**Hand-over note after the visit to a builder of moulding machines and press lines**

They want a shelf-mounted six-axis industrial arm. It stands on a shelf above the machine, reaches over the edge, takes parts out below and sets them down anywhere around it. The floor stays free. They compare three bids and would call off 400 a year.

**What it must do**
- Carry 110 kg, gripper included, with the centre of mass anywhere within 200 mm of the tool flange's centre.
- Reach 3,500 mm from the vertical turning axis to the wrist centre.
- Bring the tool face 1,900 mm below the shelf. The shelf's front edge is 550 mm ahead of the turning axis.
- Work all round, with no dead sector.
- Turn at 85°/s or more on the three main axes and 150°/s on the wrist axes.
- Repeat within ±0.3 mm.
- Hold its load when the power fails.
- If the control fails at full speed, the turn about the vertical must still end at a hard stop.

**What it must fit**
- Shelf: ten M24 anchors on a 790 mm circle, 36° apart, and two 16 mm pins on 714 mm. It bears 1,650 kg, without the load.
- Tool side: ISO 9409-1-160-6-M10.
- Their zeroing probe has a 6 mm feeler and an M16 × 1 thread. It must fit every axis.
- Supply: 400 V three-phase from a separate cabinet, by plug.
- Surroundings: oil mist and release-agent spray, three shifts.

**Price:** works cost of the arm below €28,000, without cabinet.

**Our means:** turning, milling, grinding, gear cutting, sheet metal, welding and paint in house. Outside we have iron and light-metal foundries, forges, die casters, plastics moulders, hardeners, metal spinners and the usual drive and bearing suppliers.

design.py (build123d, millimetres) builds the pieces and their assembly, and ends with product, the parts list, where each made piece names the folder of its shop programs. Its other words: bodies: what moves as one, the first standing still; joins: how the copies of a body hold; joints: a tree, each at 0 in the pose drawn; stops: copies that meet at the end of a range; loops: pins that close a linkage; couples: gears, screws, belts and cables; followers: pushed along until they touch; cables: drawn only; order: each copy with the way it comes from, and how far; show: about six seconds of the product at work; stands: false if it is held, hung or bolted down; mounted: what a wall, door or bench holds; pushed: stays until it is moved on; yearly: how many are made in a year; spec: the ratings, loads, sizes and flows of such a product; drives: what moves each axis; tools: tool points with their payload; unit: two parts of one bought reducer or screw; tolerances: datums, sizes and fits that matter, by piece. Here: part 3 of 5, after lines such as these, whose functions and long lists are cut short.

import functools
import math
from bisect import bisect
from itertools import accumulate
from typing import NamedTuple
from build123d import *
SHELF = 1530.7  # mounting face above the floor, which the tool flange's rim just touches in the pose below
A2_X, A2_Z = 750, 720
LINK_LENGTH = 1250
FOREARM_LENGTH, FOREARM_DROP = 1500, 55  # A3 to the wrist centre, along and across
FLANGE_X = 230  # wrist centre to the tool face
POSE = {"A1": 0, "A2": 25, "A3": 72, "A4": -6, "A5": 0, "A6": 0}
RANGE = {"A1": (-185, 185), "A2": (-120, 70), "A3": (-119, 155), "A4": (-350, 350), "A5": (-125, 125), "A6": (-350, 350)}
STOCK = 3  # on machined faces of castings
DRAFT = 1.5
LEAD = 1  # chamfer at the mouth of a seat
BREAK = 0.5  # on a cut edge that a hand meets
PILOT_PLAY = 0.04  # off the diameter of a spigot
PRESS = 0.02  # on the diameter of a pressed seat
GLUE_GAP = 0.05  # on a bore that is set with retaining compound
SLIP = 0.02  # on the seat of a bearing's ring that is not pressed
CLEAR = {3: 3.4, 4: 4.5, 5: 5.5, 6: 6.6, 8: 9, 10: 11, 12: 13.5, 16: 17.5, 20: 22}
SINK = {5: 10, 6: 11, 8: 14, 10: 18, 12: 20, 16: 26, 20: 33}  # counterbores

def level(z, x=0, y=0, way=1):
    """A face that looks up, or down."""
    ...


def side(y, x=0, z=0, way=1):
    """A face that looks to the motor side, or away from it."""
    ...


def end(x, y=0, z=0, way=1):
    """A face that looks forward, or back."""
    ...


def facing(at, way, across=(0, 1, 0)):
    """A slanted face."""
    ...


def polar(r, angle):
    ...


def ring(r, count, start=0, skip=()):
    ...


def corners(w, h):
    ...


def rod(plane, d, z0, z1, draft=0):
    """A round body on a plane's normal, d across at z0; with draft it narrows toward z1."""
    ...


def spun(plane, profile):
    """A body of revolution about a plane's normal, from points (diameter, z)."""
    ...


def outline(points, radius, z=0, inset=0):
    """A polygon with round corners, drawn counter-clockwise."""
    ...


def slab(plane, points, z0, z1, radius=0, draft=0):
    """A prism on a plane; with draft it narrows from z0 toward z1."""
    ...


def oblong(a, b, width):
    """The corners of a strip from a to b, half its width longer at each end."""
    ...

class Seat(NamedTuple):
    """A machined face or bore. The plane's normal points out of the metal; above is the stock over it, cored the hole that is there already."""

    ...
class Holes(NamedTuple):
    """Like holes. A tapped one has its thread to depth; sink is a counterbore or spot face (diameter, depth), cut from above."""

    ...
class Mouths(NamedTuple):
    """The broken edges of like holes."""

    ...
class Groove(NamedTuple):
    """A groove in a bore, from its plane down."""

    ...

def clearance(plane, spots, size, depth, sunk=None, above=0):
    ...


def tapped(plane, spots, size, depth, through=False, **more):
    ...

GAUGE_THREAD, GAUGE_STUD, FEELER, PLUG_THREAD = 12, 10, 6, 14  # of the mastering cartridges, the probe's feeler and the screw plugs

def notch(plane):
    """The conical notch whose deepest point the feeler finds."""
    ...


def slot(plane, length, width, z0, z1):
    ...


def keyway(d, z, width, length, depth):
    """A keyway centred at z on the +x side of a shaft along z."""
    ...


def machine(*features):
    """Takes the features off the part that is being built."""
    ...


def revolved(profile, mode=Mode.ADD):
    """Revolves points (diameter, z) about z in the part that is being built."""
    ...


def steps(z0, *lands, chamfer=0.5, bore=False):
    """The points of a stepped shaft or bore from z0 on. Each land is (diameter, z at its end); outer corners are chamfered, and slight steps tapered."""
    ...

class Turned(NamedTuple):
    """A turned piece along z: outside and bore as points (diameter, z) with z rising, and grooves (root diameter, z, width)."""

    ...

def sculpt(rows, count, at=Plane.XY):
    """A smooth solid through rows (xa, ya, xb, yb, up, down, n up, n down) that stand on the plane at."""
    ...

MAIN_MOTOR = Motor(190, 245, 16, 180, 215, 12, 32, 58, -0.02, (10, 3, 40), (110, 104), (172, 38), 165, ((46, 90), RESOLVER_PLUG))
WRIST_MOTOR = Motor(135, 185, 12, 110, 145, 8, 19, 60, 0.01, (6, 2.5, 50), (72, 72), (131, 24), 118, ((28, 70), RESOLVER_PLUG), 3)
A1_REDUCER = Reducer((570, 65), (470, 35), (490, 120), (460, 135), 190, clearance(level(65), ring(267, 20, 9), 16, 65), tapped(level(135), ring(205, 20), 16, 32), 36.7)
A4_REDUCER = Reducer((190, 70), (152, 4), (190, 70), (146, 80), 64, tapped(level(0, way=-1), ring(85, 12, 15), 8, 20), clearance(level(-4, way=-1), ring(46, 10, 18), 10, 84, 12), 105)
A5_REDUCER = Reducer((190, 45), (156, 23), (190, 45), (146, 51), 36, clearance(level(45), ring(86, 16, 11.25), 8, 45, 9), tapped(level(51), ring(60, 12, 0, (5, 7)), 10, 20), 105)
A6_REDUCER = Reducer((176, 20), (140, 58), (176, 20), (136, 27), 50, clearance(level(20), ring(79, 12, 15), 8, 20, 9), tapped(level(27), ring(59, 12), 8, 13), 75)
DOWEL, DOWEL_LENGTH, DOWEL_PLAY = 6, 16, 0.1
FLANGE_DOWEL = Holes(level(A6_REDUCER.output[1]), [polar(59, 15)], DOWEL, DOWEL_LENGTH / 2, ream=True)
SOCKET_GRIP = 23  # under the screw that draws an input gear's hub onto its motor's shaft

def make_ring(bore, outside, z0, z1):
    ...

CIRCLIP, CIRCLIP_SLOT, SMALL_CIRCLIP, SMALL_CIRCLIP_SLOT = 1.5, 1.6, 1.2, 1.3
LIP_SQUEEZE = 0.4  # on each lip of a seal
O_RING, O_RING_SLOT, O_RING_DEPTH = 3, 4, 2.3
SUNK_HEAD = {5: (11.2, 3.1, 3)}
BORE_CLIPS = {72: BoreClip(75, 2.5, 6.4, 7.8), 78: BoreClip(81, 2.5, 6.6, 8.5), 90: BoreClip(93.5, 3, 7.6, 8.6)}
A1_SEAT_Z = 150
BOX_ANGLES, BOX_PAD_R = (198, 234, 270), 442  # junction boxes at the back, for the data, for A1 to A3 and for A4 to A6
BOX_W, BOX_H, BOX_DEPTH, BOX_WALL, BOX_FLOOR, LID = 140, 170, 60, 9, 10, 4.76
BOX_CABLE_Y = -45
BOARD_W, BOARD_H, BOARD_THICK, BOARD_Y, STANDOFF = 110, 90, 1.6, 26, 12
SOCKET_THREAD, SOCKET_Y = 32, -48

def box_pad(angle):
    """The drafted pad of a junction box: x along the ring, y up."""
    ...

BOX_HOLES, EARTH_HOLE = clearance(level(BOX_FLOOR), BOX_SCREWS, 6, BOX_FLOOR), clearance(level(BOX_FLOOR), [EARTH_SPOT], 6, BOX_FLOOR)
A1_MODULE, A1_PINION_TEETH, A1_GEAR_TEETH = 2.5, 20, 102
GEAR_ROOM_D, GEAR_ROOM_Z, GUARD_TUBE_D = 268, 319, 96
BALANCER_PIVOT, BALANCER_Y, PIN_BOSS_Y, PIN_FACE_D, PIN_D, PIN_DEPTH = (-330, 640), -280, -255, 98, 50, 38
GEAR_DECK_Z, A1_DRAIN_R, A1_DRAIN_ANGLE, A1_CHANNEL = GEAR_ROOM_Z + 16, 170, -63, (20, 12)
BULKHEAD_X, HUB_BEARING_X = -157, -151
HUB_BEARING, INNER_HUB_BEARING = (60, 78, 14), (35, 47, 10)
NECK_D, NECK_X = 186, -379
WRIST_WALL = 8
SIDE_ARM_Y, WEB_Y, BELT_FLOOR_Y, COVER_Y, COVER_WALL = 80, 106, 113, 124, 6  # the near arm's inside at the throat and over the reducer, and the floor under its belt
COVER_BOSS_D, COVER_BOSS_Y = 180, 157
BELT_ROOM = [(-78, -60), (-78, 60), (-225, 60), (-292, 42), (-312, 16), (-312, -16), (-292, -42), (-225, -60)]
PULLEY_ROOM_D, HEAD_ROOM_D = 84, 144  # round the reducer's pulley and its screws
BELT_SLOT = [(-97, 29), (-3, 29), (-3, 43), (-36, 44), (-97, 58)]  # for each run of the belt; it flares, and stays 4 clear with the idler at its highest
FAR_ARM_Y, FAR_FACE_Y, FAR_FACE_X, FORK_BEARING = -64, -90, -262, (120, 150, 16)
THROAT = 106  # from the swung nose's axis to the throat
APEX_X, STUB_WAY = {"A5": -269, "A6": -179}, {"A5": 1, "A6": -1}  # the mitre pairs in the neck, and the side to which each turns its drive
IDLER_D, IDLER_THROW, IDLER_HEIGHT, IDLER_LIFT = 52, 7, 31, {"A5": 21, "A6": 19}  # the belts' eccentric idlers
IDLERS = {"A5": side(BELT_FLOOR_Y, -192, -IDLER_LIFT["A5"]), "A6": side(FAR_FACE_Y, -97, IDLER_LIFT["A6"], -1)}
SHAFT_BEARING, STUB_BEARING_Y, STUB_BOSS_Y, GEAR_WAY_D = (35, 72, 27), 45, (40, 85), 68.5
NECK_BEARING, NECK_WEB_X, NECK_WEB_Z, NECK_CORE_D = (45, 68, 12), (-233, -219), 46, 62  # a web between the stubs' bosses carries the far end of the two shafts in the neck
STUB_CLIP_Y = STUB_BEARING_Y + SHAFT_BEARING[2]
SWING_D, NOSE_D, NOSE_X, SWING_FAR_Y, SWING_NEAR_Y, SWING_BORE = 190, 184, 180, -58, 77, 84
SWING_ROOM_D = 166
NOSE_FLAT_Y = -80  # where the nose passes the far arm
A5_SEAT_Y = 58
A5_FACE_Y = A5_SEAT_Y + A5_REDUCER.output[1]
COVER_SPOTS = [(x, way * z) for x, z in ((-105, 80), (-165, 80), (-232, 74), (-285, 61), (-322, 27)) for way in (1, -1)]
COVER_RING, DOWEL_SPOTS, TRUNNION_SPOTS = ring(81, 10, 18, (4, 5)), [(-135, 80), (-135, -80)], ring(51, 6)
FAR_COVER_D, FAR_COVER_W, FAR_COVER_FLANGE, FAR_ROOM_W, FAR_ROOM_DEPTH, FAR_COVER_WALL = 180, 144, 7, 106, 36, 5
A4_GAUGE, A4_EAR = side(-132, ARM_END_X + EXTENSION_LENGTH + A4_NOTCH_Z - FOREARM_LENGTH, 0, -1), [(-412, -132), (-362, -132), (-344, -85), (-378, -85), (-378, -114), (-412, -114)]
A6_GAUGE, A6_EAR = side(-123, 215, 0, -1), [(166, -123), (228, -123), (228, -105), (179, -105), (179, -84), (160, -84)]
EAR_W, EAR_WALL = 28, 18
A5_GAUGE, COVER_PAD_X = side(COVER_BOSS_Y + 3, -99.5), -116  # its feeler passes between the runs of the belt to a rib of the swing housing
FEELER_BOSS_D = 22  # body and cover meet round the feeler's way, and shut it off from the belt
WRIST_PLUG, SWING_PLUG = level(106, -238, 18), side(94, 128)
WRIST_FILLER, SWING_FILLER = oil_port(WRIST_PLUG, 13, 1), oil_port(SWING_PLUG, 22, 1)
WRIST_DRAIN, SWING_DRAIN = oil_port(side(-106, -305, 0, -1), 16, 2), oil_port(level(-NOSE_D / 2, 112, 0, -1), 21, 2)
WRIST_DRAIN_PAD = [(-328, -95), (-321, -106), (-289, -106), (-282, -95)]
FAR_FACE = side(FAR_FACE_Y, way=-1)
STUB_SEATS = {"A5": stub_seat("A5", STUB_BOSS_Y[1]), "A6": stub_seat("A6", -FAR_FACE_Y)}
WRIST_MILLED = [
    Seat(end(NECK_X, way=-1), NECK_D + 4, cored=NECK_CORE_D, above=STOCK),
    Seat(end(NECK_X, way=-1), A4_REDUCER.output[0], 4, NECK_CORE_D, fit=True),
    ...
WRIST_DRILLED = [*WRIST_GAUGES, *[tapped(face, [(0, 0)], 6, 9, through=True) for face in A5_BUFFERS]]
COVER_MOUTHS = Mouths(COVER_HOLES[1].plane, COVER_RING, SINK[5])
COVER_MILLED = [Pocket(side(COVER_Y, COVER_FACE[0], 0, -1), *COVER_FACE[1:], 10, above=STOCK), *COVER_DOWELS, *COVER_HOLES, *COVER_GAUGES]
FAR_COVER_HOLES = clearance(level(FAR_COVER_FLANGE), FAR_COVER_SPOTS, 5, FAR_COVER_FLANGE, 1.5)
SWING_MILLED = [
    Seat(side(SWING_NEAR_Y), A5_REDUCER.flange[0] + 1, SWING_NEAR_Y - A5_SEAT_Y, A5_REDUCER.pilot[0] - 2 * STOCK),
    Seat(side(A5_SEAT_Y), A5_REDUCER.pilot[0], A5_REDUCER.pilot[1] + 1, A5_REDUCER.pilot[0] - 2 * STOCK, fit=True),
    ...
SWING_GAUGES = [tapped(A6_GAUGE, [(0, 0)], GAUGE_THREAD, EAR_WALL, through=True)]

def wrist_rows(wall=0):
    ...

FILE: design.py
def throat(wall=0):
    """What the swing housing and its reducer sweep out of the wrist body, with a wall round it."""
    c, s = polar(1, RANGE["A5"][1])
    tip, top = -(THROAT + wall) / s, SIDE_ARM_Y + wall
    wedge = [(tip, 0), (tip + 200 * c, -200 * s), (150, -200 * s), (150, 200 * s), (tip + 200 * c, 200 * s)]
    swept, flat = NOSE_D / 2 + 7 + wall, 3 + wall - NOSE_FLAT_Y
    with BuildPart() as room:
        add([rod(facing((0, 0, 0), (c, 0, way * s)), 2 * swept, 0, 260) for way in (1, -1)])
        add(slab(Plane.XZ, [(0, 0), (250 * c, -250 * s), (140, -250 * s), (140, 250 * s), (250 * c, 250 * s)], -WEB_Y - wall, flat))
        add([rod(side(0), 196 - 2 * wall, -200, 0), rod(side(0), 900, -flat, -200)], mode=Mode.SUBTRACT)
        add(slab(Plane.XZ, wedge, -top, -FAR_ARM_Y + 6 * wall))
        add(rod(side(0), 2 * (THROAT - 1 + wall), 0, WEB_Y + wall))
    return room.part


def ear(points):
    """An ear for a mastering cartridge, drafted both ways from z = 0."""
    return [slab(Plane.XY, points, 0, way * EAR_W / 2, 0, DRAFT) for way in (1, -1)]


@functools.cache
def wrist_outer():
    with BuildPart() as wrist:
        add(sculpt(wrist_rows(), 34))
        add(rod(end(NECK_X), NECK_D, -STOCK, 36))
        add([*ear(A4_EAR), *ear(WRIST_DRAIN_PAD)])
        for stop, draft in ((-20, 0), (STOCK, 45)):  # the land for the far cover, and the chamfer round it
            add(rod(FAR_FACE, FAR_COVER_D + 4, -LEAD, stop, draft))
            add(slab(FAR_FACE, oblong((APEX_X["A6"], 0), (0, 0), FAR_COVER_W + 4), -LEAD, stop, FAR_COVER_W / 2, draft))
        add(rod(WRIST_PLUG, 44, -12, 0, 35))
        add(rod(side(COVER_Y), 1000, STOCK, 100), mode=Mode.SUBTRACT)
        add(slab(FAR_FACE, [(FAR_FACE_X, -150), (150, -150), (150, 150), (FAR_FACE_X, 150)], STOCK, 40), mode=Mode.SUBTRACT)
    return wrist.part


@functools.cache
def wrist_room():
    floor = side(BELT_FLOOR_Y)
    with BuildPart() as room:
        add(sculpt(wrist_rows(WRIST_WALL), 34))
        add([rod(side(COVER_Y), 1000, -15, 100), rod(side(COVER_Y), 270, -24, 0), *[slab(side(COVER_Y), oblong((-180, z), (0, z), 50), -20, 0) for z in (-97, 97)]], mode=Mode.SUBTRACT)  # the flange for the cover
        add(slab(FAR_FACE, [(FAR_FACE_X - 10, -150), (150, -150), (150, 150), (FAR_FACE_X - 10, 150)], -14, 40), mode=Mode.SUBTRACT)  # the far cover's
        add(throat(WRIST_WALL), mode=Mode.SUBTRACT)
        add([slab(floor, BELT_ROOM, 0, 40, 12), *[slab(floor, [(x, way * z) for x, z in BELT_SLOT[::way]], 0, 40) for way in (1, -1)]])
        add(slab(floor, [(-138, -58), (-138, 58), *BELT_ROOM[2:]], -10, 1, 10))
        add([rod(end(NECK_X), 300, -20, 41), slab(side(STUB_BEARING_Y), oblong((-300, 0), (-200, 0), 260), 10, 20), rod(WRIST_PLUG, 28, -13, 0)], mode=Mode.SUBTRACT)  # the neck, and the deck over the gears
        add([rod(side(0, APEX_X["A5"]), 92, *STUB_BOSS_Y), rod(side(0, APEX_X["A6"], way=-1), 92, STUB_BOSS_Y[0], -FAR_FACE_Y), rod(IDLERS["A5"], 26, -50, STOCK)], mode=Mode.SUBTRACT)
        add([slab(end(0), oblong((-40, 0), (14, 0), 2 * NECK_WEB_Z), *NECK_WEB_X), rod(side(BELT_FLOOR_Y, A5_GAUGE.origin.X), FEELER_BOSS_D, -1, 30)], mode=Mode.SUBTRACT)
        add(throat())
        add([spun(side(0, x, 0, STUB_WAY[axis]), [(0, 18), (71, 18), (71, STUB_BOSS_Y[0] - 1), (66, STUB_BOSS_Y[0] - 1), (66, 110), (0, 110)]) for axis, x in APEX_X.items()])
        add([rod(end(0), NECK_CORE_D, NECK_X - 40, NECK_WEB_X[1] + 1), rod(end(NECK_WEB_X[0]), NECK_BEARING[1] + 4, -0.5, 4.5, 45), rod(side(0), PULLEY_ROOM_D, 70, 150), rod(side(0), FORK_BEARING[1] - 2 * STOCK, -50, -140)])
    return room.part


def make_wrist_body():
    with BuildPart() as wrist:
        add(wrist_outer())
        add(wrist_room(), mode=Mode.SUBTRACT)
        machine(*WRIST_MILLED, *STUB_SEATS["A5"], *STUB_SEATS["A6"], *WRIST_DRILLED)
    return wrist.part


@functools.cache
def cover_outer():
    top = COVER_BOSS_Y
    with BuildPart() as cover:
        add(sculpt(wrist_rows(), 34))
        add(spun(side(0), [(0, 100), (COVER_BOSS_D + 1, 100), (COVER_BOSS_D - 1, top - 1), (COVER_BOSS_D - 3, top), (148, top), (144, top + 4), (104, top + 4), (96, top + 2), (0, top + 2)]))
        add(slab(side(A5_GAUGE.origin.Y, COVER_PAD_X), corners(80, 84), -14, 0, 14, 35))
        add(rod(side(COVER_Y), 1000, -STOCK, -300), mode=Mode.SUBTRACT)
    return cover.part


@functools.cache
def cover_room():
    under = side(COVER_Y - 2 * STOCK)
    with BuildPart() as room:
        add(slab(under, [(-30, -54), (-30, 54), *BELT_ROOM[1:], BELT_ROOM[0]], 0, 40, 12, DRAFT))
        add(sculpt(wrist_rows(COVER_WALL), 34), mode=Mode.INTERSECT)
        add(rod(under, HEAD_ROOM_D, 0, 34, DRAFT))
        add(rod(side(COVER_Y - STOCK, A5_GAUGE.origin.X), FEELER_BOSS_D, 0, 40, -DRAFT), mode=Mode.SUBTRACT)
    return room.part


def make_wrist_cover():
    with BuildPart() as cover:
        add(cover_outer())
        add(cover_room(), mode=Mode.SUBTRACT)
        machine(*COVER_MILLED, COVER_MOUTHS)
        sinks = [edge for edge in cover.edges() if edge.geom_type == GeomType.BSPLINE and any(all(abs(math.dist(((edge @ k).X, (edge @ k).Z), spot) - SINK[5] / 2) < 0.01 for k in (0.2, 0.8)) for spot in COVER_SPOTS)]
        chamfer(sinks, BREAK)
    return cover.part


def far_dome(wall, z0):
    width = FAR_ROOM_W + 2 * wall
    return slab(Plane.XY, oblong((APEX_X["A6"], 0), (0, 0), width + 2), z0, FAR_ROOM_DEPTH + wall, width / 2, DRAFT)


@functools.cache
def far_cover_outer():
    with BuildPart() as cover:
        add(rod(Plane.XY, FAR_COVER_D, -STOCK, FAR_COVER_FLANGE, DRAFT))
        add(slab(Plane.XY, oblong((APEX_X["A6"], 0), (-20, 0), FAR_COVER_W), -STOCK, FAR_COVER_FLANGE, FAR_COVER_W / 2 - 1, DRAFT))
        add(far_dome(FAR_COVER_WALL, 0))
        fillet(cover.faces().sort_by(Axis.Z)[-1].edges(), FAR_COVER_WALL)
    return cover.part


def make_far_cover():
    with BuildPart() as cover:
        add(far_cover_outer())
        add(far_dome(0, -2 * STOCK), mode=Mode.SUBTRACT)
        split(bisect_by=Plane.XY)
        machine(FAR_COVER_HOLES)
    return cover.part


@functools.cache
def swing_outer():
    with BuildPart() as swing:
        far = SWING_FAR_Y - STOCK
        add(spun(end(0), [(0, 50), (104, 50), (160, 68), (NOSE_D - 6, 84), (NOSE_D, 100), (NOSE_D, NOSE_X - LEAD), (NOSE_D - 2 * (LEAD + STOCK), NOSE_X + STOCK), (0, NOSE_X + STOCK)]))
        add([rod(side(SWING_FAR_Y + 3, way=-1), 200, 0, 60, -DRAFT), rod(side(NOSE_FLAT_Y, way=-1), 300, 0, 30, -30)], mode=Mode.SUBTRACT)  # room for the far arm
        add(spun(side(0), [(0, far), (124, far), (SWING_D - 34, SWING_FAR_Y + 2), (SWING_D - 14, SWING_FAR_Y + 8), (SWING_D - 3, SWING_FAR_Y + 22), (SWING_D, 0), (SWING_D - 2, A5_SEAT_Y + STOCK), (0, A5_SEAT_Y + STOCK)]))
        add(slab(SWING_PLUG, corners(44, 56), -10, 0, 12, 35))
        add([slab(side(0, -SWING_D / 2), corners(19, 18), 0, y, 4, draft) for y, draft in ((A5_SEAT_Y - 1, 1), (-8, 25))])  # the rib for the notch of A5
        add(slab(Plane.XY, A6_EAR, -EAR_W / 2, EAR_W / 2))
        add(rod(side(SWING_NEAR_Y), 200, 0, 40, -DRAFT), mode=Mode.SUBTRACT)  # room for the side arm
    return swing.part


@functools.cache
def swing_room():
    nose, pilot, far, floor = A6_REDUCER.pilot[0] - 2 * STOCK, A5_REDUCER.pilot[0] - 2 * STOCK, SWING_BORE - 2 * STOCK, A5_SEAT_Y - A5_REDUCER.pilot[1] - 1
    with BuildPart() as room:
        add(spun(end(0), [(0, 40), (90, 40), (90, 66), (nose, 96), (145, 112), (145, 146), (nose, 150), (nose, NOSE_X + 50), (0, NOSE_X + 50)]))
        add([rod(side(SWING_FAR_Y + 13, way=-1), 222, 0, 60), rod(side(floor + 3), 212, 0, 60)], mode=Mode.SUBTRACT)
        add(spun(side(0), [(0, -100), (far, -100), (far, SWING_FAR_Y + 17), (118, SWING_FAR_Y + 17), (128, SWING_FAR_Y + 15), (144, SWING_FAR_Y + 15), (SWING_ROOM_D, SWING_FAR_Y + 26), (SWING_ROOM_D, floor), (pilot, floor), (pilot, A5_SEAT_Y + STOCK), (184, A5_SEAT_Y + STOCK), (186, 110), (0, 110)]))
    return room.part


def make_swing_housing():
    with BuildPart() as swing:
        add(swing_outer())
        add(swing_room(), mode=Mode.SUBTRACT)
        machine(*SWING_MILLED, *SWING_GAUGES, SWING_FILLER, SWING_DRAIN)
    return swing.part


# ================================================================ gears, pulleys and belts
PRESSURE_ANGLE, SPUR_BACKLASH = 20, 0.1
SEAT = 0.01  # on a journal under a bearing's ring
# The mitre gears are bought as ground spiral sets; a shim behind each sets its distance from the apex, and with it 0.1 of backlash a pair
MITRE_MODULE, MITRE_TEETH, MITRE_SPIRAL, MITRE_BACKLASH, MITRE_D = 4, 16, 35, 0.05, 67
MITRE_BORE, HOLLOW_MITRE_BORE, MITRE_TOE, MITRE_BACK, SHIM = 20, 30, 24.5, 41.5, 0.5  # from the apex
MITRE_PHASE, MITRE_LEAD = 180 / MITRE_TEETH, 340
PULLEY_KEY, TUBE_KEY, COUPLING_KEY = (6, 4, 16, 2.2), (6, 4, 25, 2.2), (6, 6, 25, 3.5)  # width, height, length, depth in the shaft
BELT_PITCH, BELT_BACK, BELT_TOOTH = 10, 1.1, ((3.66, 0.9), (2.5, 3.4))  # AT10; half a tooth along the belt, and inside the pitch line
REAR_TEETH, REAR_BELT, WRIST_TEETH, WRIST_BELT, PULLEY_MARGIN, PULLEY_HUB = 27, 16, 22, 25, 1.5, 4  # teeth, and width of the belt
PULLEY_WIDTH, WRIST_PULLEY_WIDTH = REAR_BELT + 2 * PULLEY_MARGIN, WRIST_BELT + 2 * PULLEY_MARGIN
REAR_PULLEY_X = {"A4": -180, "A5": -202}
WRIST_PULLEY_Y = {"A5": BELT_FLOOR_Y + 2, "A6": 2 - FAR_FACE_Y}  # each toward its own side


def half_tooth(r, module, teeth, backlash):
    """Half the angle that an involute tooth fills at radius r, in degrees."""
    pitch = module * teeth / 2
    turns = [math.acos(min(pitch * math.cos(math.radians(PRESSURE_ANGLE)) / at, 1)) for at in (pitch, r)]
    return math.degrees((math.pi * module / 2 - backlash) / (2 * pitch) + math.tan(turns[0]) - turns[0] - math.tan(turns[1]) + turns[1])


def cut_spur_teeth(teeth, z0, z1):
    """Cuts the gaps of an A1 gear, which leave a tooth on +x."""
    pitch, edges = A1_MODULE * teeth / 2, []
    radii = [pitch + A1_MODULE * h for h in (-1.25, -0.85, -0.45, 0, 0.55, 1.1)]
    flanks = [[(*polar(r, 360 * k / teeth + way * half_tooth(r, A1_MODULE, teeth, SPUR_BACKLASH)), z0) for r in radii[::-way]] for k in range(teeth) for way in (-1, 1)]
    for flank, after in zip(flanks, flanks[1:] + flanks[:1]):
        edges += [Edge.make_spline([Vector(p) for p in flank]), Edge.make_line(flank[-1], after[0])]
    extrude(Face(Wire.make_circle(pitch + 3 * A1_MODULE, level(z0)), [Wire(edges)]), z1 - z0, (0, 0, 1), mode=Mode.SUBTRACT)

def mitre_flank(h, way):
    """The ray from the apex along a flank of the gap on +x, h modules above the pitch cone, as its point at the heel."""
    cone = MITRE_MODULE * MITRE_TEETH / math.sqrt(2)
    r, teeth = cone + h * MITRE_MODULE, MITRE_TEETH * math.sqrt(2)
    angle = (180 / teeth - half_tooth(r, MITRE_MODULE, teeth, MITRE_BACKLASH)) * math.sqrt(2)
    return Vector(*polar(r / math.sqrt(2), way * angle), (r - 2 * cone) / math.sqrt(2))


def cut_mitre_teeth(hand):
    """Each gap winds round the axis at the spiral angle, from where it crosses the middle of the face."""
    wind, sections = hand * math.degrees(math.tan(math.radians(MITRE_SPIRAL)) * math.sqrt(2)), []
    for distance in range(28, 51, 4):
        normal = Vector(1, 0, -1).normalized().rotate(Axis.Z, wind * math.log(distance / 38))

        def spot(ray, reach=distance):
            for _ in range(8):
                wound = ray.rotate(Axis.Z, wind * math.log(reach / 38)).normalized()
                reach = distance / wound.dot(normal)
            return wound * reach

        left, right = [[spot(mitre_flank(h, way)) for h in (-1.2, -0.8, -0.4, 0, 0.4, 0.8, 1.3)] for way in (1, -1)]
        sections.append(Wire([Edge.make_spline(left), Edge.make_line(left[-1], right[-1]), Edge.make_spline(right[::-1]), Edge.make_line(right[0], left[0])]))
    gap = Solid.make_loft(sections)
    add([Rot(0, 0, 2 * MITRE_PHASE * k) * gap for k in range(MITRE_TEETH)], mode=Mode.SUBTRACT)


def key_slot(d, z, key):
    return keyway(d, z, key[0], key[2], key[3])


def add_key(d, z, key):
    """The key that a bought shaft comes with."""
    add(slot(key_slot(d, z, key).plane, key[2], key[0] - 0.02, -key[3], key[1] - key[3]))


def hub_keyway(bore, width, depth, z0, z1):
    add(slab(Plane.XY, [(0, -width / 2), (bore / 2 + depth, -width / 2), (bore / 2 + depth, width / 2), (0, width / 2)], z0, z1), mode=Mode.SUBTRACT)


MITRE_BLANK = [(54, -37), (MITRE_D, -30.5), (MITRE_D, -28), (48.6, -20.3)]  # back cone and face cone
MITRE_DISH = [(39.2, -MITRE_TOE), (47.6, -20.3)]
LOW_KEYWAY = 2.1


def make_mitre_gear(hand, bore=MITRE_BORE):
    with BuildPart() as gear:
        Turned([(43, -MITRE_BACK), (44, 0.5 - MITRE_BACK), (44, -37), *MITRE_BLANK], [*steps(-MITRE_BACK, (bore, -MITRE_TOE), bore=True), *MITRE_DISH]).build()
        cut_mitre_teeth(hand)
        hub_keyway(bore, PULLEY_KEY[0], LOW_KEYWAY, -MITRE_BACK, -MITRE_TOE)
    return gear.part


A1_INPUT_TOP, A1_INPUT_BORE, GEAR_SPOTS = 133, 110, ring(75, 8)
CENTRE_TEETH_Z, PINION_TEETH_Z = (6, 31), (62, 90)
CENTRE_GEAR = Turned(steps(-6, (A1_INPUT_BORE - PILOT_PLAY, 0), (186, CENTRE_TEETH_Z[0]), (A1_MODULE * (A1_GEAR_TEETH + 2), CENTRE_TEETH_Z[1])), steps(-6, (100, CENTRE_TEETH_Z[1]), bore=True))
CENTRE_GEAR_HOLES = clearance(level(CENTRE_TEETH_Z[1]), GEAR_SPOTS, 8, CENTRE_TEETH_Z[1], 9)
A1_INPUT_HOLES = tapped(level(A1_INPUT_TOP), GEAR_SPOTS, 8, 18)
SOCKET_SCREW_Z = MAIN_MOTOR.shaft_length + SOCKET_GRIP
PINION = Turned(steps(6, (43, PINION_TEETH_Z[0]), (A1_MODULE * (A1_PINION_TEETH + 2), PINION_TEETH_Z[1])), [*steps(6, (MAIN_MOTOR.shaft, MAIN_MOTOR.shaft_length), bore=True)[:2], (MAIN_MOTOR.shaft, MAIN_MOTOR.shaft_length), *steps(MAIN_MOTOR.shaft_length, (CLEAR[8], SOCKET_SCREW_Z), (SINK[8], PINION_TEETH_Z[1]), chamfer=0, bore=True)])
PINION_SLOT = keyway(43, 26, MAIN_MOTOR.key[0], 60, 7)
TUBE_SEAL = (95, A1_INPUT_BORE, 9)
TUBE_SEAL_Z = A1_SEAT_Z + A1_INPUT_TOP - 7 - TUBE_SEAL[2]
TUBE_TRACK = TUBE_SEAL_Z - 5, TUBE_SEAL_Z + TUBE_SEAL[2] + 5  # where the seal runs, the guard tube is hardened and ground
TUBE_RELIEF = 94.5, GEAR_ROOM_Z - 4.15, 3.15  # the groove in which the wheel runs out; below the track the tube has the same diameter
GUARD_TUBE_Z, GUARD_TUBE_BORE, LINER_SEAT = 105, 88.9, (90, 20)
GUARD_TUBE = Turned(
    steps(GUARD_TUBE_Z, (TUBE_RELIEF[0], TUBE_TRACK[0]), (TUBE_SEAL[0], GEAR_ROOM_Z - 2), (GUARD_TUBE_D + 4.5 * PRESS, GEAR_DECK_Z), chamfer=1),
    steps(GUARD_TUBE_Z, (GUARD_TUBE_BORE, GEAR_DECK_Z - LINER_SEAT[1]), (LINER_SEAT[0], GEAR_DECK_Z), chamfer=1, bore=True),
    [TUBE_RELIEF],
)
# An acetal liner hangs in the guard tube by its collar. Its round mouths stand out past both ends, so that the harness meets no steel.
LINER_BORE, LINER_Z, LINER_MOUTHS = 76.2, (GUARD_TUBE_Z - 8, GEAR_DECK_Z + 10), (5, 8)
LINER = Turned(steps(LINER_Z[0], (88, GEAR_DECK_Z - LINER_SEAT[1] + 2), (LINER_SEAT[0] + 4 * PRESS, GEAR_DECK_Z), (94, LINER_Z[1])), [(LINER_BORE, z) for z in LINER_Z])


def make_centre_gear():
    with BuildPart() as gear:
        CENTRE_GEAR.build()
        cut_spur_teeth(A1_GEAR_TEETH, *CENTRE_TEETH_Z)
        machine(CENTRE_GEAR_HOLES)
    return gear.part


def make_a1_pinion():
    with BuildPart() as pinion:
        PINION.build()
        cut_spur_teeth(A1_PINION_TEETH, *PINION_TEETH_Z)
        machine(PINION_SLOT)
    return pinion.part


def turned(blank, *features):
    """A turned piece with what is milled or drilled into it afterwards."""
    with BuildPart() as piece:
        blank.build()
        machine(*features)
    return piece.part


def make_guard_tube():
    return turned(GUARD_TUBE)


def make_harness_liner():
    with BuildPart() as liner:
        LINER.build()
        for k, r in zip((0, -1), LINER_MOUTHS):
            fillet(liner.faces().filter_by(Plane.XY).sort_by(Axis.Z)[k].inner_wires()[0].edges(), r)
    return liner.part


def pitch_radius(teeth):
    return teeth * BELT_PITCH / (2 * math.pi)


def make_pulley(teeth, width, bore, flange=0, hub=(), keyway_depth=LOW_KEYWAY):
    """An AT10 pulley on z = 0, with a groove and its keyway on +x. hub: diameter, from, to."""
    r = pitch_radius(teeth) - BELT_TOOTH[0][1]
    with BuildPart() as pulley:
        with BuildSketch():
            Circle(r)
            with PolarLocations(r, teeth):
                Polygon((0.3, 4.1), (-2.7, 2.6), (-2.7, -2.6), (0.3, -4.1), align=None, mode=Mode.SUBTRACT)
        extrude(amount=width)
        if flange:
            add([rod(Plane.XY, flange, z, z + 1) for z in (0, width - 1)])
        if hub:
            add(rod(Plane.XY, *hub))
        add(rod(Plane.XY, bore, 0, 2 * width), mode=Mode.SUBTRACT)
        hub_keyway(bore, PULLEY_KEY[0], keyway_depth, 0, 2 * width)
    return pulley.part


def belt_teeth(teeth, centres):
    return round(teeth + 2 * centres / BELT_PITCH)


def make_belt(teeth, width, centres, phase, idler=0, height=0):
    """A belt round two like pulleys, at the origin and along x; the first has a groove at the angle phase. idler, height: the centre of one that lifts the upper run, and takes up the slack."""
    r = pitch_radius(teeth)
    half, lift = centres + math.pi * r, height + IDLER_D / 2 + BELT_TOOTH[1][1] - r
    slack = belt_teeth(teeth, centres) * BELT_PITCH - 2 * half

    def spot(s, inside):
        s %= 2 * half + slack
        lower, s = divmod(s - slack * min(s / centres, 1), half)
        x, y = polar(r - inside, 90 - math.degrees(max(s - centres, 0) / r))
        x += min(s, centres)
        if idler and not lower and s < centres:
            y += lift * min(s / idler, (centres - s) / (centres - idler))
        return (centres - x, -y) if lower else (x, y)

    tooth = [*((-u, h) for u, h in BELT_TOOTH), *BELT_TOOTH[::-1]]
    start = math.radians((90 - phase) % (360 / teeth) - 360 / teeth) * r
    with BuildPart() as belt:
        with BuildSketch(Plane.XY.offset(PULLEY_MARGIN)):
            with Locations((centres / 2, 0)):
                SlotCenterToCenter(centres, 2 * (r + BELT_BACK))
            if idler:
                Polygon((0, 0), (centres, 0), (centres, r + BELT_BACK), (idler, r + BELT_BACK + lift), (0, r + BELT_BACK), align=None)
            Polygon(*[spot(start - k * BELT_PITCH - u, h) for k in range(belt_teeth(teeth, centres)) for u, h in tooth], align=None, mode=Mode.SUBTRACT)
        extrude(amount=width)
    return belt.part


IDLER_HOLE = clearance(level(IDLER_HEIGHT), [(0, 0)], 8, IDLER_HEIGHT, 9)


def make_belt_idler():
    """A roller on an eccentric core, which is turned about its screw to tension the belt."""
    with BuildPart() as idler:
        add([rod(Plane.XY, 22, 0, IDLER_HEIGHT), rod(level(0, IDLER_THROW), IDLER_D, 3, IDLER_HEIGHT - 2)])
        add(slab(level(IDLER_HEIGHT, 19), ring(3.5, 6), -2, -9), mode=Mode.SUBTRACT)  # for the key that sets it
        machine(IDLER_HOLE)
    return idler.part


# ================================================================ shafts in the forearm
# The tubes of A4 and A5 are bonded to their hubs, keys and all, against the shoulder; that of A6 floats on its motor's shaft. The front end of each slides on the wrist's
# shaft, in a sized socket with anti-fretting paste, and ends 5 short of its shoulder, against 3.6 that the forearm's lengths stray at worst. A bonded sleeve roofs its key's slot.
# The A6 tube alone would whirl at 2,300 rpm, so it runs in a sealed bearing halfway along the A5 tube; the two together whirl at 3,400 rpm and the A4 tube at 7,000, against 3,000 at full speed.
TUBE_WALL, TUBE_SLOT = 3.4, 32
SOCKET_PLAY = 0.03  # off the spigot's diameter
TUBES = {"A4": (57.15, -132, 1036), "A5": (41.275, -164, 1117), "A6": (25.4, -215.5, 1083)}  # the stock's outside, and the x of each end
SLEEVES, SLEEVE_LENGTH = {"A4": (56.9, 60), "A5": (41, 44), "A6": (25, 29)}, 36  # the tube's ground end, and the sleeve's outside
SOCKETS = {"A4": (51, 38), "A5": (35, 36), "A6": (19.05, 60)}  # bore and depth
SOCKET_LEAD = 1
SPIGOT_D = {axis: bore - SOCKET_PLAY for axis, (bore, _) in SOCKETS.items()}
STEADY_BEARING, STEADY_X = (25, 32, 4), 470
INNER_BEARING_X = REAR_PULLEY_X["A5"] + PULLEY_WIDTH + PULLEY_HUB
A4_HUB = Turned(
    steps(REAR_PULLEY_X["A4"], (HUB_BEARING[0] + SEAT, HUB_BEARING_X + HUB_BEARING[2]), (65, TUBES["A4"][1]), (SPIGOT_D["A4"], -97)),
    steps(REAR_PULLEY_X["A4"], (INNER_HUB_BEARING[1] + SLIP, INNER_BEARING_X + INNER_HUB_BEARING[2]), (43, -97), bore=True),
)
A5_HUB = Turned(steps(REAR_PULLEY_X["A5"], (INNER_HUB_BEARING[0] + SEAT, INNER_BEARING_X + INNER_HUB_BEARING[2]), (39, TUBES["A5"][1]), (SPIGOT_D["A5"], -130)), steps(REAR_PULLEY_X["A5"], (27, -130), bore=True))
HUB_KEYWAYS = {axis: [key_slot(bearing[0] + SEAT, REAR_PULLEY_X[axis] + PULLEY_WIDTH / 2, PULLEY_KEY), key_slot(SPIGOT_D[axis], TUBES[axis][1] + 17.5, TUBE_KEY)] for axis, bearing in (("A4", HUB_BEARING), ("A5", INNER_HUB_BEARING))}


def make_a4_hub():
    return turned(A4_HUB, *HUB_KEYWAYS["A4"])


def make_a5_hub():
    return turned(A5_HUB, *HUB_KEYWAYS["A5"])


def tube_slots(axis):
    """Open slots that take the keys at both ends."""
    d, x0, x1 = TUBES[axis]
    rear = WRIST_MOTOR.shaft_length - 5 if axis == "A6" else TUBE_SLOT
    return [keyway(d, z, TUBE_KEY[0], length + 8, TUBE_WALL + 1) for z, length in ((x0 + rear / 2 - 4, rear), (x1 - TUBE_SLOT / 2 + 4, TUBE_SLOT))]


def tube_blank(axis):
    """The front end is ground for the sleeve; on the A6 tube the whole front half, for the steady bearing, which sits against the step."""
    (d, x0, x1), (socket, depth) = TUBES[axis], SOCKETS[axis]
    outside = steps(x0, (d, STEADY_X if axis == "A6" else x1 - SLEEVE_LENGTH), (SLEEVES[axis][0] - SLIP, x1), chamfer=0)
    mouth, bore = socket + 2 * SOCKET_LEAD, d - 2 * TUBE_WALL
    rear = [(mouth, 0), (socket, SOCKET_LEAD), (socket, depth), (bore, depth)]
    return Turned(outside, [*[(size, x0 + z) for size, z in rear], *[(size, x1 - z) for size, z in rear[::-1]]])


def drive_tube(axis):
    return turned(tube_blank(axis), *tube_slots(axis))


def make_a4_tube():
    return drive_tube("A4")


def make_a5_tube():
    return drive_tube("A5")


def make_a6_tube():
    return drive_tube("A6")


def sleeve_blank(axis):
    bore, outside = SLEEVES[axis]
    return Turned(steps(-SLEEVE_LENGTH, (outside, 0)), steps(-SLEEVE_LENGTH, (bore + GLUE_GAP, 0), chamfer=0.3, bore=True))


def make_a4_key_sleeve():
    return turned(sleeve_blank("A4"))


def make_a5_key_sleeve():
    return turned(sleeve_blank("A5"))


def make_a6_key_sleeve():
    return turned(sleeve_blank("A6"))


# The steady bearing is bonded into the rear of its bush. Two O-rings, squeezed by a fifth, centre the bush in the A5 tube's drawn bore; as that tube slides on,
# their drag pushes the bush's shoulder onto the bearing, and the bearing onto the step of the A6 tube.
STEADY_BUSH_LENGTH, STEADY_RING = 23, (31, 2)
STEADY_BUSH = Turned(
    steps(0, (34.1, STEADY_BUSH_LENGTH), chamfer=0.3),
    steps(0, (STEADY_BEARING[1] + GLUE_GAP, STEADY_BEARING[2]), (30, STEADY_BEARING[2] + 1), (26.5, STEADY_BUSH_LENGTH), chamfer=0.2, bore=True),
    [(STEADY_RING[0] + 0.3, z, 2.65) for z in (7.5, 17.5)],
)


def make_inner_bush():
    return turned(STEADY_BUSH)


# ================================================================ shafts in the wrist. z = 0 is the apex of each one's mitre gear
TOE_BEARING, TAIL_BEARING = (20, 42, 12), (20, 27, 4)
GEAR_END = MITRE_TOE + 0.5  # a shaft ends short of its gear's toe, so that a screw and an end washer clamp the gear onto its shim
END_WASHER, END_SCREW = (28, 3.5), 5
GEAR_SEAT, HOLLOW_GEAR_SEAT, GEAR_KEY_Z, GEAR_SHOULDER = MITRE_BORE + PRESS, HOLLOW_MITRE_BORE + PRESS, (GEAR_END + MITRE_BACK) / 2, MITRE_BACK + SHIM
STUB_THREAD, A6_SHAFT_THREAD, A6_INPUT_THREAD = [tapped(level(z, way=way), [(0, 0)], END_SCREW, 11) for z, way in ((GEAR_END, -1), (-GEAR_END, 1), (GEAR_END - NOSE_X, -1))]
# Lip seals on hardened and ground lands keep the oil from the belts and the forearm. That of the bevel shaft is pushed in by its bearing's outer ring, with a shim ring between.
STUB_SEAL, TRUNNION_SEAL, NECK_SEAL, TOE_SEAL, SEAL_SPACER = (30, 72, 8), (30, 62, 7), (42, 68, 8), (22, 28, 4), (55, 67.9, 0, 1)
BEVEL_BEARING_Z, BEVEL_END, BEVEL_NOSE, CIRCLIP_GROOVE = NECK_X + 4 - APEX_X["A5"], -410 - APEX_X["A5"], 6, 33
BEVEL_SHAFT = Turned(
    steps(BEVEL_END, (SPIGOT_D["A5"], BEVEL_BEARING_Z - 3), (SHAFT_BEARING[0] + SEAT, BEVEL_BEARING_Z + SHAFT_BEARING[2]), (NECK_SEAL[0], -GEAR_SHOULDER), (HOLLOW_GEAR_SEAT, BEVEL_NOSE)),
    steps(BEVEL_END, (TAIL_BEARING[1] + SLIP, BEVEL_END + TAIL_BEARING[2]), (22.5, BEVEL_NOSE), chamfer=0.3, bore=True),
    [(CIRCLIP_GROOVE, BEVEL_BEARING_Z - CIRCLIP_SLOT, CIRCLIP_SLOT)],
)
BEVEL_KEYWAYS = [key_slot(HOLLOW_GEAR_SEAT, -GEAR_KEY_Z, PULLEY_KEY), key_slot(SPIGOT_D["A5"], BEVEL_END + 17.5, COUPLING_KEY)]
# A sleeve on the bevel shaft's nose holds that gear and reaches past its mate. Its end runs in a bearing that floats in the neck's web, and carries the toe bearing
# of the A6 shaft right behind the next gear, which gives 0.05 at peak torque.
TOE_Z = APEX_X["A6"] - APEX_X["A5"] - GEAR_SHOULDER - TOE_BEARING[2]
TOE_END, TOE_SEAL_Z = TOE_Z + TOE_BEARING[2] - 0.3, TOE_Z - 6 - TOE_SEAL[2]
TOE_SLEEVE = Turned(
    steps(-MITRE_TOE, (37, TOE_Z - 3), (49, TOE_Z), (NECK_BEARING[0] + SEAT, TOE_END)),
    steps(-MITRE_TOE, (HOLLOW_MITRE_BORE - PRESS, BEVEL_NOSE + 1), (25, TOE_SEAL_Z), (TOE_SEAL[1], TOE_Z - 1), (34, TOE_Z), (TOE_BEARING[1] + SLIP, TOE_END), chamfer=0.3, bore=True),
)
TAIL_Z = BEVEL_END + APEX_X["A5"] - APEX_X["A6"]
A6_COLLAR_Z = -GEAR_SHOULDER - TOE_BEARING[2]
A6_SHAFT = Turned(steps(TAIL_Z - 40, (SPIGOT_D["A6"], TAIL_Z - 2), (TAIL_BEARING[0] + SEAT, TAIL_Z + TAIL_BEARING[2]), (TOE_SEAL[0], A6_COLLAR_Z - 4), (25, A6_COLLAR_Z), (TOE_BEARING[0] + SEAT, -GEAR_END), chamfer=0.35))
A6_SHAFT_KEYWAYS = [key_slot(TOE_BEARING[0] + SEAT, -GEAR_KEY_Z, PULLEY_KEY), key_slot(SPIGOT_D["A6"], TAIL_Z - 20, COUPLING_KEY)]
PULLEY_BORE = 20  # the pulleys slide onto their keys, and circlips hold them
PULLEY_SEAT, PULLEY_GROOVES = WRIST_PULLEY_WIDTH + 3.5, {axis: (19, y + WRIST_PULLEY_WIDTH, SMALL_CIRCLIP_SLOT) for axis, y in WRIST_PULLEY_Y.items()}
STUB_SHAFTS = {
    axis: Turned(steps(GEAR_END, (GEAR_SEAT, GEAR_SHOULDER), (42, STUB_BEARING_Y), (SHAFT_BEARING[0] + SEAT, STUB_CLIP_Y + 4.5), (STUB_SEAL[0], y), (PULLEY_BORE - SEAT, y + PULLEY_SEAT)), (), [(CIRCLIP_GROOVE, STUB_CLIP_Y, CIRCLIP_SLOT), PULLEY_GROOVES[axis]])
    for axis, y in WRIST_PULLEY_Y.items()
}
STUB_KEYWAYS = {axis: [key_slot(GEAR_SEAT, GEAR_KEY_Z, PULLEY_KEY), key_slot(PULLEY_BORE - SEAT, y + WRIST_PULLEY_WIDTH / 2, TUBE_KEY)] for axis, y in WRIST_PULLEY_Y.items()}
A5_SHAFT_Y = A5_FACE_Y - 36  # it plugs into the reducer once the swing housing is between the arms
A5_SHAFT = Turned(steps(A5_SHAFT_Y, (PULLEY_BORE - SEAT, A5_FACE_Y), (28, WRIST_PULLEY_Y["A5"]), (PULLEY_BORE - SEAT, WRIST_PULLEY_Y["A5"] + PULLEY_SEAT)), (), [PULLEY_GROOVES["A5"]])
A5_SHAFT_KEYWAYS = [key_slot(PULLEY_BORE - SEAT, (A5_SHAFT_Y + A5_FACE_Y) / 2, TUBE_KEY), STUB_KEYWAYS["A5"][1]]


def make_bevel_shaft():
    return turned(BEVEL_SHAFT, *BEVEL_KEYWAYS)


def make_toe_sleeve():
    return turned(TOE_SLEEVE)


def make_a6_input_shaft():
    return turned(A6_SHAFT, *A6_SHAFT_KEYWAYS, A6_SHAFT_THREAD)


def make_a5_input_shaft():
    return turned(A5_SHAFT, *A5_SHAFT_KEYWAYS)


def make_a5_stub_shaft():
    return turned(STUB_SHAFTS["A5"], *STUB_KEYWAYS["A5"], STUB_THREAD)


def make_a6_stub_shaft():
    """One stands in the neck, and one in the trunnion."""
    return turned(STUB_SHAFTS["A6"], *STUB_KEYWAYS["A6"], STUB_THREAD)


def make_shim(bore):
    return make_ring(bore + 0.1, {MITRE_BORE: 28, HOLLOW_MITRE_BORE: 42}[bore], -GEAR_SHOULDER, -MITRE_BACK)


def make_end_washer():
    (d, thick), (head, high, _) = END_WASHER, SUNK_HEAD[END_SCREW]
    sunk = high - (CLEAR[END_SCREW] - END_SCREW) / 2
    return turned(Turned([(d, 0), (d, thick - 1), (d - 2, thick)], [(CLEAR[END_SCREW], 0), (CLEAR[END_SCREW], thick - sunk), (head, thick)]))


def make_reducer_input(r):
    """The input of the A1 reducer or of a wrist reducer, with its key or keyway."""
    d, back = r.hollow - 0.06, -r.pilot[1]
    with BuildPart() as shaft:
        revolved([(d, 0), (d + 4, 0), (d + 4, 5), (d, 5)])  # its bearing
        if r is A1_REDUCER:
            Turned(steps(back, (d, A1_INPUT_TOP)), steps(back, (A1_INPUT_BORE, A1_INPUT_TOP), bore=True)).build()
            machine(A1_INPUT_HOLES)
        elif r is A4_REDUCER:
            Turned(steps(-40, (SPIGOT_D["A4"], back), (d, 76)), steps(-40, (46, 76), bore=True)).build()
            add_key(SPIGOT_D["A4"], -22, TUBE_KEY)
        elif r is A5_REDUCER:
            Turned(steps(back, (d, r.output[1]))).build()
            add(rod(Plane.XY, PULLEY_BORE + GLUE_GAP, A5_SHAFT_Y - A5_SEAT_Y - 1, r.output[1]), mode=Mode.SUBTRACT)
            hub_keyway(PULLEY_BORE, TUBE_KEY[0], LOW_KEYWAY, A5_SHAFT_Y - A5_SEAT_Y - 1, r.output[1])
        else:
            Turned(steps(GEAR_END - NOSE_X, (GEAR_SEAT, GEAR_SHOULDER - NOSE_X), (32, back), (d, r.output[1] - 9))).build()
            machine(key_slot(GEAR_SEAT, GEAR_KEY_Z - NOSE_X, PULLEY_KEY), A6_INPUT_THREAD)
    return shaft.part


# ================================================================ trunnion, tool flange and gauges
TRUNNION_BOSS = -SWING_FAR_Y - STUB_BEARING_Y
TRUNNION_COLLAR = 10
TRUNNION_END = TRUNNION_COLLAR + FORK_BEARING[2]
TRUNNION = Turned(
    steps(-TRUNNION_BOSS, (SWING_BORE - PILOT_PLAY, 0), (126, TRUNNION_COLLAR), (FORK_BEARING[0] - SLIP, TRUNNION_END), chamfer=1),
    steps(-TRUNNION_BOSS, (SHAFT_BEARING[1] - PRESS, SHAFT_BEARING[2] - TRUNNION_BOSS), (TRUNNION_SEAL[1], TRUNNION_END), bore=True),
    [(SWING_BORE - 2 * O_RING_DEPTH, -8, O_RING_SLOT)],
)
TRUNNION_HOLES = clearance(level(TRUNNION_END), TRUNNION_SPOTS, 5, TRUNNION_END, 6)
# The tool face is ISO 9409-1-160-6-M10: six M10 and a 10 H7 pin hole on 160, a 100 H7 centring bore, and a rim of 200.
TOOL_FACE = FLANGE_X - NOSE_X - A6_REDUCER.output[1]
TOOL_FLANGE = Turned(steps(-4, (200, TOOL_FACE), chamfer=1.5), steps(-4, (A6_REDUCER.output[0], 0), (50, TOOL_FACE - 8), (100, TOOL_FACE), bore=True))
TOOL_FLANGE_HOLES = [clearance(level(TOOL_FACE), A6_REDUCER.output_holes.spots, 8, TOOL_FACE, 9), tapped(level(TOOL_FACE), ring(80, 6, 30), 10, 16), Holes(level(TOOL_FACE), [(80, 0)], 10, 12, ream=True)]
TOOL_MOUTHS = [Mouths(holes.plane, holes.spots, holes.sink[0] if holes.sink else holes.d) for holes in TOOL_FLANGE_HOLES]
TOOL_FLANGE_DOWEL = Holes(level(0, way=-1), [(x, -y) for x, y in FLANGE_DOWEL.spots], DOWEL + DOWEL_PLAY, DOWEL_LENGTH / 2 + 1)
A6_NOTCH = notch(facing((0, 0, A6_GAUGE.origin.X - NOSE_X - A6_REDUCER.output[1]), (-1, 0, 0), (0, 0, 1)).offset(TOOL_FLANGE.outside[1][0] / 2))
# It is tightened by its hexagon and set with thread lock. The probe screws onto its upper thread, which a sealed cap covers at all other times.
GAUGE_HEX, GAUGE_HEX_Z, GAUGE_TOP, PROBE_THREAD, GAUGE_CAP_DEPTH = 19.05, 7, 15, (16, 1), 6
GAUGE = Turned(steps(-GAUGE_STUD, (GAUGE_THREAD, 0), (22.2, GAUGE_HEX_Z), (PROBE_THREAD[0], GAUGE_TOP), chamfer=1), [(FEELER, -GAUGE_STUD), (FEELER, GAUGE_TOP)], [(9.4, -3.15, 3.15), (14.4, GAUGE_HEX_Z, 1.6)])


def make_swing_trunnion():
    return turned(TRUNNION, TRUNNION_HOLES)


def make_tool_flange():
    return turned(TOOL_FLANGE, *TOOL_FLANGE_HOLES, *TOOL_MOUTHS, TOOL_FLANGE_DOWEL, A6_NOTCH)


def make_gauge_cartridge():
    with BuildPart() as cartridge:
        GAUGE.build()
        add(slab(Plane.XY, ring(GAUGE_HEX / math.sqrt(3), 6), -GAUGE_STUD, GAUGE_TOP), mode=Mode.INTERSECT)
    return cartridge.part


def make_gauge_cap():
    """Its seal lies on z = 0."""
    with BuildPart() as cap:
        revolved([(0, 0), (PROBE_THREAD[0], 0), (PROBE_THREAD[0], -GAUGE_CAP_DEPTH), (20, -GAUGE_CAP_DEPTH), (20, 2), (18, 3), (0, 3)])
    return cap.part


# ================================================================ counterbalance. z runs from the pivot toward the link arm
# Oil on the rod's side, at 72 bar with the link arm upright and 109 bar at the end of A2, pulls with 22 to 33 kN. The room behind the piston breathes through a filter in the cap.
# It is filled, bled and let down through a coupling with a check valve. A fast stroke reaches 129 bar; if it has been overfilled, a relief valve opens at 150, under the seals' 160.
RELIEF_BAR, RELIEF_SPOT, RELIEF_THREAD = 150, [(-85, 0)], 22
BARREL_D, BARREL_BORE, BARREL_SEAT, ROD_D, ROD_LENGTH = 95.25, 80, 94, 50, 620
BLOCK_W, HEAD_W, CAP_Z, HEAD_Z, PORT_Z = 110, 280, (85, 130), (582, 665), 604
BARREL_Z, TIE_SPOTS, TIE_LENGTH = (CAP_Z[1] - 4, HEAD_Z[0] + 12), corners(84, 84), 580
EYE_BEARING, EYE_W, EYE_THICK, EYE_CORNER, EYE_THREAD, EYE_THREAD_DEPTH = (50, 90, 28), 120, 42, 35, 20, 28
EYE_FOOT = CAP_Z[0]  # from the pin
PISTON_LENGTH, PISTON_RECESS, PISTON_SINK = 45, 12, 21
ROD_SEAL, PISTON_SEAL, ROD_BUSH = (ROD_D, 60, 7), (70, BARREL_BORE, 7), (ROD_D, 55, 25)
WIPER_Z = HEAD_Z[1] - ROD_SEAL[2]
ACCUMULATOR_SPOTS, ACCUMULATOR_D, ACCUMULATOR_LENGTH, ACCUMULATOR_THREAD = [(115, 0), (-115, 0)], 116, 300, 22
HEAD_BACK, HEAD_FRONT, HEAD_PORTS = level(HEAD_Z[0], way=-1), level(HEAD_Z[1]), [end(way * HEAD_W / 2, 0, PORT_Z, way) for way in (1, -1)]
BREATHER, SEAL_GROOVE_Z = level(CAP_Z[0], 0, 32, -1), BARREL_Z[1] + 21
CAP_MILLED = [
    Seat(level(CAP_Z[1]), BARREL_SEAT, CAP_Z[1] - BARREL_Z[0], fit=True),
    clearance(level(BARREL_Z[0]), [(0, 0)], EYE_THREAD, BARREL_Z[0] - CAP_Z[0], EYE_THREAD),
    Holes(BREATHER, [(0, 0)], 9, BARREL_Z[0] - CAP_Z[0], through=True),
    tapped(BREATHER, [(0, 0)], 10, 10, through=True, fine=1),
    tapped(level(CAP_Z[1]), TIE_SPOTS, 12, 34),
]
HEAD_MILLED = [
    Seat(HEAD_BACK, BARREL_SEAT, BARREL_Z[1] - HEAD_Z[0], fit=True),
    Seat(level(BARREL_Z[1], way=-1), 66, 18),
    Seat(level(BARREL_Z[1] + 18, way=-1), ROD_SEAL[1] - 3, ROD_SEAL[2] + 4),  # the lip behind which the rod seal snaps
    Groove(level(SEAL_GROOVE_Z, way=-1), ROD_SEAL[1], ROD_SEAL[2] + 1),
    clearance(HEAD_BACK, TIE_SPOTS, 12, HEAD_Z[1] - HEAD_Z[0]),
    tapped(HEAD_BACK, ACCUMULATOR_SPOTS, ACCUMULATOR_THREAD, 16, fine=1.5),
    Seat(HEAD_FRONT, *ROD_SEAL[1:], fit=True),  # for the wiper's steel case, ISO 6195 type B
    Seat(level(WIPER_Z), ROD_BUSH[1], ROD_BUSH[2], fit=True),
    Seat(level(WIPER_Z - ROD_BUSH[2]), ROD_D + 0.4, 12),
    tapped(HEAD_FRONT, RELIEF_SPOT, RELIEF_THREAD, 17, fine=1.5),
    Holes(HEAD_FRONT, RELIEF_SPOT, 10, HEAD_Z[1] - PORT_Z, through=True),
    *[hole for port in HEAD_PORTS for hole in (Holes(port, [(0, 0)], PLUG_THREAD - 1.5, HEAD_W / 2 - 31, through=True), tapped(port, [(0, 0)], PLUG_THREAD, 15, through=True, fine=1.5))],
]
BARREL = Turned(
    steps(BARREL_Z[0], (BARREL_SEAT - PILOT_PLAY, CAP_Z[1] + 1), (BARREL_D, HEAD_Z[0] - 1), (BARREL_SEAT - PILOT_PLAY, BARREL_Z[1]), chamfer=1),
    steps(BARREL_Z[0], (BARREL_BORE, BARREL_Z[1]), chamfer=1.5, bore=True),
    [(BARREL_SEAT - 2 * O_RING_DEPTH, HEAD_Z[0] + 4, O_RING_SLOT)],
)
GUIDE_RING = (77, BARREL_BORE - 0.04, 15)
PISTON = Turned(steps(0, (BARREL_BORE - 0.5, 34), (PISTON_SEAL[0] + 3, PISTON_LENGTH), chamfer=0.5), steps(0, (SINK[20], PISTON_SINK), (CLEAR[20], PISTON_LENGTH - PISTON_RECESS), (ROD_D, PISTON_LENGTH), bore=True), [(PISTON_SEAL[0], 34, PISTON_SEAL[2] + 0.3), (GUIDE_RING[0], 14, GUIDE_RING[2] + 0.2)])
ROD = Turned(steps(0, (ROD_D - 0.08, ROD_LENGTH), chamfer=2), (), [(ROD_D - 2 * O_RING_DEPTH, 5, O_RING_SLOT)])
ROD_HOLES = [tapped(level(0, way=-1), [(0, 0)], 20, 38), tapped(level(ROD_LENGTH), [(0, 0)], EYE_THREAD, 38)]
EYE_STUD = (60, 25)  # its length, and how much of it is in the eye
EYE_SEAT = Seat(level(EYE_THICK / 2), EYE_BEARING[1], (EYE_THICK + EYE_BEARING[2]) / 2, fit=True)
EYE_MILLED = [Seat(level(EYE_THICK / 2), EYE_BEARING[1] - 8, EYE_THICK), EYE_SEAT, BORE_CLIPS[EYE_BEARING[1]].seat(level(EYE_BEARING[2] / 2))]
EYE_PLAN = Face(outline([(EYE_FOOT, EYE_W / 2), (-EYE_W / 2, EYE_W / 2), (-EYE_W / 2, -EYE_W / 2), (EYE_FOOT, -EYE_W / 2)], EYE_CORNER))
EYE_MOUTH = Mouths(level(-EYE_THICK / 2, way=-1), [(0, 0)], EYE_MILLED[0].d)
EYE_HOLE = tapped(end(EYE_FOOT), [(0, 0)], EYE_THREAD, EYE_THREAD_DEPTH)
PIN_COLLAR = PIN_BOSS_Y - BALANCER_Y - EYE_BEARING[2] / 2
PIN_END = PIN_COLLAR + EYE_BEARING[2]
PIN = Turned(steps(-PIN_DEPTH, (PIN_D + 2.5 * PRESS, 0), (70, 6), (58, PIN_COLLAR), (EYE_BEARING[0] + SEAT, PIN_END - 0.5), chamfer=1), steps(-PIN_DEPTH, (CLEAR[16], PIN_END - 0.5), chamfer=0, bore=True))
PIN_WASHER = Turned(steps(0, (58, 8), chamfer=1), steps(0, (CLEAR[16], 8), chamfer=0, bore=True))


def block_plan(w, h):
    face = Face.make_rect(w, h)
    return face.chamfer_2d(LEAD, LEAD, face.vertices())


def block(w, h, span, features):
    with BuildPart() as piece:
        with BuildSketch(Plane.XY.offset(span[0])):
            add(block_plan(w, h))
        extrude(amount=span[1] - span[0])
        chamfer(piece.faces().filter_by(Plane.XY).edges(), BREAK)
        machine(*features)
    return piece.part


def make_balancer_cap():
    return block(BLOCK_W, BLOCK_W, CAP_Z, CAP_MILLED)


def make_balancer_head():
    return block(HEAD_W, BLOCK_W, HEAD_Z, HEAD_MILLED)


def make_balancer_barrel():
    return turned(BARREL)


def make_balancer_piston():
    return turned(PISTON)


def make_balancer_rod():
    return turned(ROD, *ROD_HOLES)


def make_balancer_pin():
    return turned(PIN)


def make_pin_washer():
    return turned(PIN_WASHER)


def make_balancer_eye():
    """The bore runs along z, and the foot looks along x."""
    with BuildPart() as eye:
        with BuildSketch(Plane.XY.offset(-EYE_THICK / 2)):
            add(EYE_PLAN)
        extrude(amount=EYE_THICK)
        chamfer(eye.faces().filter_by(Plane.XY).edges(), BREAK)
        machine(*EYE_MILLED, EYE_HOLE)
        machine(EYE_MOUTH)
    return eye.part


def make_cased_wiper():
    """A rubber lip in a steel case, which is pressed into its bore."""
    bore, outside, height = ROD_SEAL
    with BuildPart() as wiper:
        revolved([(bore + 2, 0), (outside - 0.6, 0), (outside, 0.5), (outside, height), (bore + 5, height), (bore + 1, height + 3), (bore - 2 * LIP_SQUEEZE, height + 2.5), (bore + 2, 0.6 * height)])
    return wiper.part


def make_guide_ring():
    with BuildPart() as guide:
        add(make_ring(*GUIDE_RING[:2], 0, GUIDE_RING[2]))
        add(slab(level(0, BARREL_BORE / 2), corners(8, 2), 0, GUIDE_RING[2]), mode=Mode.SUBTRACT)
    return guide.part


def make_accumulator():
    with BuildPart() as bottle:
        add(rod(Plane.XY, ACCUMULATOR_D, 18, ACCUMULATOR_LENGTH))
        fillet(bottle.edges().filter_by(GeomType.CIRCLE), ACCUMULATOR_D / 2 - 22)
        add([slab(Plane.XY, ring(20.8, 6), 0, 18), rod(Plane.XY, ACCUMULATOR_THREAD, 0, -14), rod(Plane.XY, 28, ACCUMULATOR_LENGTH, ACCUMULATOR_LENGTH + 16)])
        add(rod(Plane.XY, 12, -14, 16), mode=Mode.SUBTRACT)
    return bottle.part


# ================================================================ where everything stands
def on(frame, plane, turn=0):
    return frame * plane.location * Rot(0, 0, turn)


def up(frame, z, turn=0):
    return frame * Pos(0, 0, z) * Rot(0, 0, turn)


FLIP = Rot(180, 0, 0)

BASE = Pos(0, 0, SHELF) * Rot(0, 0, 180)
COLUMN = BASE * Rot(0, 0, POSE["A1"])
LINK = COLUMN * Pos(A2_X, 0, A2_Z) * Rot(0, POSE["A2"], 0)
ARM = LINK * Pos(LINK_LENGTH, 0, 0) * Rot(0, POSE["A3"], 0)
FOREARM = ARM * Pos(0, 0, -FOREARM_DROP)
WRIST = FOREARM * Pos(FOREARM_LENGTH, 0, 0) * Rot(POSE["A4"], 0, 0)
SWING = WRIST * Rot(0, POSE["A5"], 0)

BOXES = [on(BASE, box_pad(angle)) for angle in BOX_ANGLES]
LIDS = [up(box, BOX_DEPTH) for box in BOXES]
BOARD = BOXES[0] * Pos(0, BOARD_Y, BOX_FLOOR + STANDOFF)
CONNECTORS = [LIDS[0] * Pos(0, SOCKET_Y, LID), *[up(lid, LID) for lid in LIDS[1:]]]
GLANDS = [box * Pos(0, BOX_CABLE_Y) * FLIP for box in BOXES]
LUGS = [box * EARTH_HOLE.heads()[0] for box in BOXES]
